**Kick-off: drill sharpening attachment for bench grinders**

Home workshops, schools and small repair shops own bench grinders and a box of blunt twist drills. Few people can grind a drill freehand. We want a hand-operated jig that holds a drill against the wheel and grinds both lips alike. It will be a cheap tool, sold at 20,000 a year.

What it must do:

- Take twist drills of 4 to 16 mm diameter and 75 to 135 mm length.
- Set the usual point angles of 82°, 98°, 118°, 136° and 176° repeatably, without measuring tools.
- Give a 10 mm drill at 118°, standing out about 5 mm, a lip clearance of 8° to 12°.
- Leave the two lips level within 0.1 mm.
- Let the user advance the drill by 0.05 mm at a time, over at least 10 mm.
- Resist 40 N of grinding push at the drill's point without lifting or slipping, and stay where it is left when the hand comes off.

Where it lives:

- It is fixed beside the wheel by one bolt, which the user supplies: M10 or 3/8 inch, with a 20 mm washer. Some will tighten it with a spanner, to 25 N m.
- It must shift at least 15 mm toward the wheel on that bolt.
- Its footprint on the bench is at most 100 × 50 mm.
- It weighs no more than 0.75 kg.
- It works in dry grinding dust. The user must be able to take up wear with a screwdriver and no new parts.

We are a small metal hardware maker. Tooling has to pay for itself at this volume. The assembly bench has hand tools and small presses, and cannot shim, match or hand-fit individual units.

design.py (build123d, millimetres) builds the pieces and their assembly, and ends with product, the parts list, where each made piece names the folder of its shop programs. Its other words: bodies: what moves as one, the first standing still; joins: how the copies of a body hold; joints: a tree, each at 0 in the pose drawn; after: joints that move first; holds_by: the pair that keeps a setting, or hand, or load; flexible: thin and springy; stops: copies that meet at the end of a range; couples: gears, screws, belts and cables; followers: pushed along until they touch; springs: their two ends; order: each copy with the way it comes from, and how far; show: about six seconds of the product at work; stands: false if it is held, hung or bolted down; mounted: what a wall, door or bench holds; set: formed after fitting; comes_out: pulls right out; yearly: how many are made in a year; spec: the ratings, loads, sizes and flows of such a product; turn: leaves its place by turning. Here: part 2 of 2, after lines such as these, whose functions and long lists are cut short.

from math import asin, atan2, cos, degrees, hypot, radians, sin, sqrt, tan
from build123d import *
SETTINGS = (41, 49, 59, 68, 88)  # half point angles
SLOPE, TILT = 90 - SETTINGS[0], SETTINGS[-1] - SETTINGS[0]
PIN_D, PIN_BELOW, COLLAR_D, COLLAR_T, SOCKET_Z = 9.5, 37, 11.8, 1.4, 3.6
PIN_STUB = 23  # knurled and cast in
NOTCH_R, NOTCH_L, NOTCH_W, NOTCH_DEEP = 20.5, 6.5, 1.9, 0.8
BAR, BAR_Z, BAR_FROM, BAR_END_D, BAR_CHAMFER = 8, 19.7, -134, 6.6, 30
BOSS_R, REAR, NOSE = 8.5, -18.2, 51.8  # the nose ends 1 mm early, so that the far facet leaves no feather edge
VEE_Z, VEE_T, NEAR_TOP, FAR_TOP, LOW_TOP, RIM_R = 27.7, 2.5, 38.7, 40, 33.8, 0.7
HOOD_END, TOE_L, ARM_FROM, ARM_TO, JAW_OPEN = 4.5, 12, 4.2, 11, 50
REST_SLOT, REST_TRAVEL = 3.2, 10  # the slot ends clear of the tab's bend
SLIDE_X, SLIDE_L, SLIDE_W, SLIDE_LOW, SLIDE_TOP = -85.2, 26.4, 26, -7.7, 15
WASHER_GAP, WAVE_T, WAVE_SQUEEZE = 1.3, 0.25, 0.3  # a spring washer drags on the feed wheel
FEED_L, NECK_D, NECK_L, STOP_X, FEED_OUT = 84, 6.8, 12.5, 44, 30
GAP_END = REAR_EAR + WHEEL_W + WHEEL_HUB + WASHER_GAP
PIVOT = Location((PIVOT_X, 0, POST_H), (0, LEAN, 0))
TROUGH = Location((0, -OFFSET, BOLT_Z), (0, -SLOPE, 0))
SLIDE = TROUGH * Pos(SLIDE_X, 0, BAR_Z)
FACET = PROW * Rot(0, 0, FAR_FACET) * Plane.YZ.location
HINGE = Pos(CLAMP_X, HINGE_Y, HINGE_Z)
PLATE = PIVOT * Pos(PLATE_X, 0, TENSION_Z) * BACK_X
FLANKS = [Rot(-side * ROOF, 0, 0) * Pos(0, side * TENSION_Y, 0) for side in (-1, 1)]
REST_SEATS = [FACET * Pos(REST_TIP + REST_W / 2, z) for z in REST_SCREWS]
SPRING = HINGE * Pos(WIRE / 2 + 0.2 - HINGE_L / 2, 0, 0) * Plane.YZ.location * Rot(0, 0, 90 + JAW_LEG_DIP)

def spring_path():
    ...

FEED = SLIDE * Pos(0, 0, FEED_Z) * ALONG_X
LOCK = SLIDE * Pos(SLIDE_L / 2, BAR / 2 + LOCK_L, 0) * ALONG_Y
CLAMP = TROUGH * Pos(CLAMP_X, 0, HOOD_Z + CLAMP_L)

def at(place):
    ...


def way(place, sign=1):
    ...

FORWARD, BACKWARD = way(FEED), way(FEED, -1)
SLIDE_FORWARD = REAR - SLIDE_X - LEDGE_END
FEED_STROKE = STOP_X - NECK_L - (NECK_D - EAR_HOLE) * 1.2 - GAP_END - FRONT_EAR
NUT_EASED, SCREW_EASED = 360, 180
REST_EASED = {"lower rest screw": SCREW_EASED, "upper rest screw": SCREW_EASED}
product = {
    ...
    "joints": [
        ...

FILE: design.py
        # A driver eases both screws, with the head swung away from the wheel; the rest then slides along its fence
        *[{"name": name, "type": "screw", "on": "trough", "moves": name, "at": at(TROUGH * seat), "axis": way(TROUGH * seat), "pitch": 0.5, "range": [0, 11 * 360], "comes_out": True}
          for name, seat in zip(REST_EASED, REST_SEATS)],
        {"name": "lip rest", "type": "slide", "on": "trough", "moves": "lip rest", "at": at(TROUGH * REST_SEATS[0]), "axis": [0, 0, 1], "range": [0, REST_TRAVEL],
         "after": REST_EASED, "holds_by": ["Lip rest screw-1", "Lip rest-1"]},
        {"name": "clamp", "type": "screw", "on": "trough", "moves": "clamp screw", "at": at(CLAMP), "axis": way(CLAMP), "pitch": 1, "range": [0, 29 * 360], "comes_out": True},

        {"name": "jaw", "type": "hinge", "on": "trough", "moves": "jaw", "at": at(TROUGH * HINGE), "axis": BACKWARD, "range": [0, JAW_OPEN]},
        {"name": "slide screw", "type": "screw", "on": "slide", "moves": "slide screw", "at": at(LOCK), "axis": way(LOCK), "pitch": 1, "range": [0, 10 * 360], "comes_out": True},
        # It slides at every setting once its own screw is eased; at the steepest the feed screw meets the bench just before the end
        {"name": "slide", "type": "slide", "on": "trough", "moves": "slide", "at": at(SLIDE), "axis": FORWARD, "range": [BAR_FROM - SLIDE_X, SLIDE_FORWARD],
         "after": {"slide screw": SCREW_EASED, "wing nut": NUT_EASED, "angle.slide": NOTCH_DEEP, "angle.turn": SETTINGS[2] - SETTINGS[0]}, "comes_out": True, "holds_by": ["Slide screw-1", "Bar-1"]},
        {"name": "feed wheel", "type": "hinge", "on": "slide", "moves": "feed wheel", "at": at(FEED), "axis": FORWARD, "range": [-360 * FEED_OUT, 360 * FEED_STROKE],
         "after": {"lock wheel": 360 * FEED_OUT}, "holds_by": ["Wave washer-1", "Wheel-1"]},
        # For short drills the stop runs on into the trough's V, until the lock wheel, run back to the end of the thread, meets the rear ear
        {"name": "feed", "type": "slide", "on": "slide", "moves": "tail stop", "at": at(FEED), "axis": FORWARD, "range": [-FEED_STROKE, FEED_OUT], "after": {"lock wheel": 360 * FEED_OUT}},
        {"name": "lock wheel", "type": "screw", "on": "tail stop", "moves": "lock wheel", "at": at(FEED), "axis": BACKWARD, "pitch": 1, "range": [-360 * FEED_STROKE, 41 * 360],
         "after": {"feed wheel": 360 * FEED_STROKE}, "comes_out": True},
    ],
    "stops": [
        {"joint": "angle.turn", "at": 0, "between": ["Trough-1", "Swivel bracket-1"]},
        {"joint": "angle.turn", "at": TILT, "between": ["Trough-1", "Swivel bracket-1"]},
        {"joint": "lip rest", "at": 0, "between": ["Lip rest-1", "Lip rest screw-2"]},
        {"joint": "lip rest", "at": REST_TRAVEL, "between": ["Lip rest-1", "Lip rest screw-1"]},
        {"joint": "jaw", "at": 0, "between": ["Jaw-1", "Trough-1"]},
        {"joint": "jaw", "at": JAW_OPEN, "between": ["Jaw-1", "Trough-1"]},
        {"joint": "slide", "at": SLIDE_FORWARD, "between": ["Slide bracket-1", "Trough-1"]},
        {"joint": "feed", "at": FEED_OUT, "between": ["Wheel-2", "Slide bracket-1"]},
        {"joint": "feed", "at": -FEED_STROKE, "between": ["Feed screw-1", "Slide bracket-1"]},
    ],
    "couples": [{"follows": "feed", "drive": "feed wheel", "ratio": -1 / 360, "between": ["Feed screw-1", "Wheel-1"]}],
    "followers": [{"joint": "jaw", "between": ["Jaw-1", "Clamp screw-1"], "toward": 1}],
    "springs": [{"copy": "Jaw spring-1", "from": ["jaw", at(TROUGH * SPRING * Pos(spring_path() @ 0))], "to": ["trough", at(TROUGH * SPRING * Pos(spring_path() @ 1))]},
                {"copy": "Wave washer-1", "from": ["feed wheel", at(FEED * Pos(0, 0, GAP_END - WASHER_GAP))], "to": ["slide", at(FEED * Pos(0, 0, GAP_END))]}],
    "order": [
        {"group": "head", "steps": [
            {"put": ["Bar-1"]},
            {"put": ["Trough-1"], "from": FORWARD, "travel": 50},  # cast round the bar
            {"put": ["Jaw spring-1"], "from": BACKWARD, "travel": 10},
            {"put": ["Jaw-1"], "from": way(TROUGH * Rot(35, 0, 0)), "travel": 60},  # the spring's leg is wound up and hooked under the hood
            {"put": ["Jaw pin-1"], "from": FORWARD, "travel": 12},
            {"put": ["Jaw pin-2"], "from": BACKWARD, "travel": 12},
            {"put": ["Clamp screw-1"], "from": way(CLAMP), "travel": 32},
            {"put": ["Lip rest-1"], "from": way(TROUGH * FACET), "travel": 20},
            {"put": ["Lip rest screw-1", "Lip rest screw-2"], "from": way(TROUGH * FACET), "travel": 12},
        ]},
        {"group": "tail stop", "steps": [
            {"put": ["Feed screw-1"]},
            {"put": ["Stop plate-1"], "from": FORWARD, "travel": 5},
        ]},
        {"group": "feed wheel", "steps": [{"put": ["Wheel-1"]}, {"put": ["Wave washer-1"], "from": FORWARD, "travel": 5}]},
        {"group": "slide", "steps": [
            {"put": ["Slide bracket-1"]},
            {"put": ["@feed wheel"], "from": way(SLIDE), "travel": 25},
            {"put": ["@tail stop"], "from": FORWARD, "travel": FEED_L + 5},  # drawn in by turning the feed wheel
            {"put": ["Wheel-2"], "from": BACKWARD, "travel": 45},
        ]},
        {"group": "swivel", "steps": [{"put": ["Pivot pin-1"]}, {"put": ["Swivel bracket-1"], "from": way(PIVOT), "travel": PIN_STUB + 2}]},  # cast round the pin
        {"put": ["Base-1"]},
        {"put": ["@swivel"], "from": way(PIVOT), "travel": PIN_BELOW + 5},
        {"put": ["Tension plate-1"], "from": way(PLATE), "travel": 20},
        *[{"put": [f"Tension screw-{i + 1}"], "from": way(PLATE * flank), "travel": 15} for i, flank in enumerate(FLANKS)],
        {"put": ["Angle bolt-1"], "from": [0, -1, 0], "travel": 25},
        {"put": ["@head"], "from": [0, 1, 0], "travel": 40},
        {"put": ["Washer-1"], "from": [0, 1, 0], "travel": 15},
        {"put": ["Wing nut-1"], "from": [0, 1, 0], "travel": 15},
        {"put": ["@slide"], "from": BACKWARD, "travel": 100},
        {"put": ["Slide screw-1"], "from": way(LOCK), "travel": 15},
    ],
    "show": [
        {"move": {"wing nut": NUT_EASED, "slide screw": SCREW_EASED, **REST_EASED}, "seconds": 0.4},
        {"move": {"angle.slide": NOTCH_DEEP}, "seconds": 0.2},
        {"move": {"angle.turn": SETTINGS[2] - SETTINGS[0], "clamp": 14 * 360}, "seconds": 1},
        {"move": {"angle.slide": 0, "slide": 12, "feed wheel": 5 * 360, "lip rest": 5}, "seconds": 0.8},
        {"move": {"wing nut": 0, "slide screw": 0, **dict.fromkeys(REST_EASED, 0), "clamp": 10 * 360, "lock wheel": -3 * 360}, "seconds": 0.6},
        {"move": {"swing": 35}, "seconds": 0.8},
        {"move": {"swing": -35, "feed wheel": 4 * 360}, "seconds": 1.2},
        {"move": {"swing": 0, "feed wheel": 3 * 360}, "seconds": 0.8},
    ],
    "stands": False,
    "mounted": ["Base-1"],  # by the user's own bolt through the slot

    "spec": {
        "size": [140, None, 190],
        "grams": 594,
        "work": [{"drive": "feed wheel", "by": "finger", "out": "feed", "travel": 40, "newtons": 30}],
        "loads": [{"on": "Trough-1", "newtons": 40, "way": [-1, 0, 0], "at": at(TROUGH * Pos(NOSE, 0, VEE_Z))},
                  {"on": "Stop plate-1", "newtons": 40, "way": BACKWARD}, {"joint": "clamp", "newton_metres": 0.35},
                  {"joint": "slide screw", "newton_metres": 0.35}, {"joint": "wing nut", "newton_metres": 2}],
    },
}
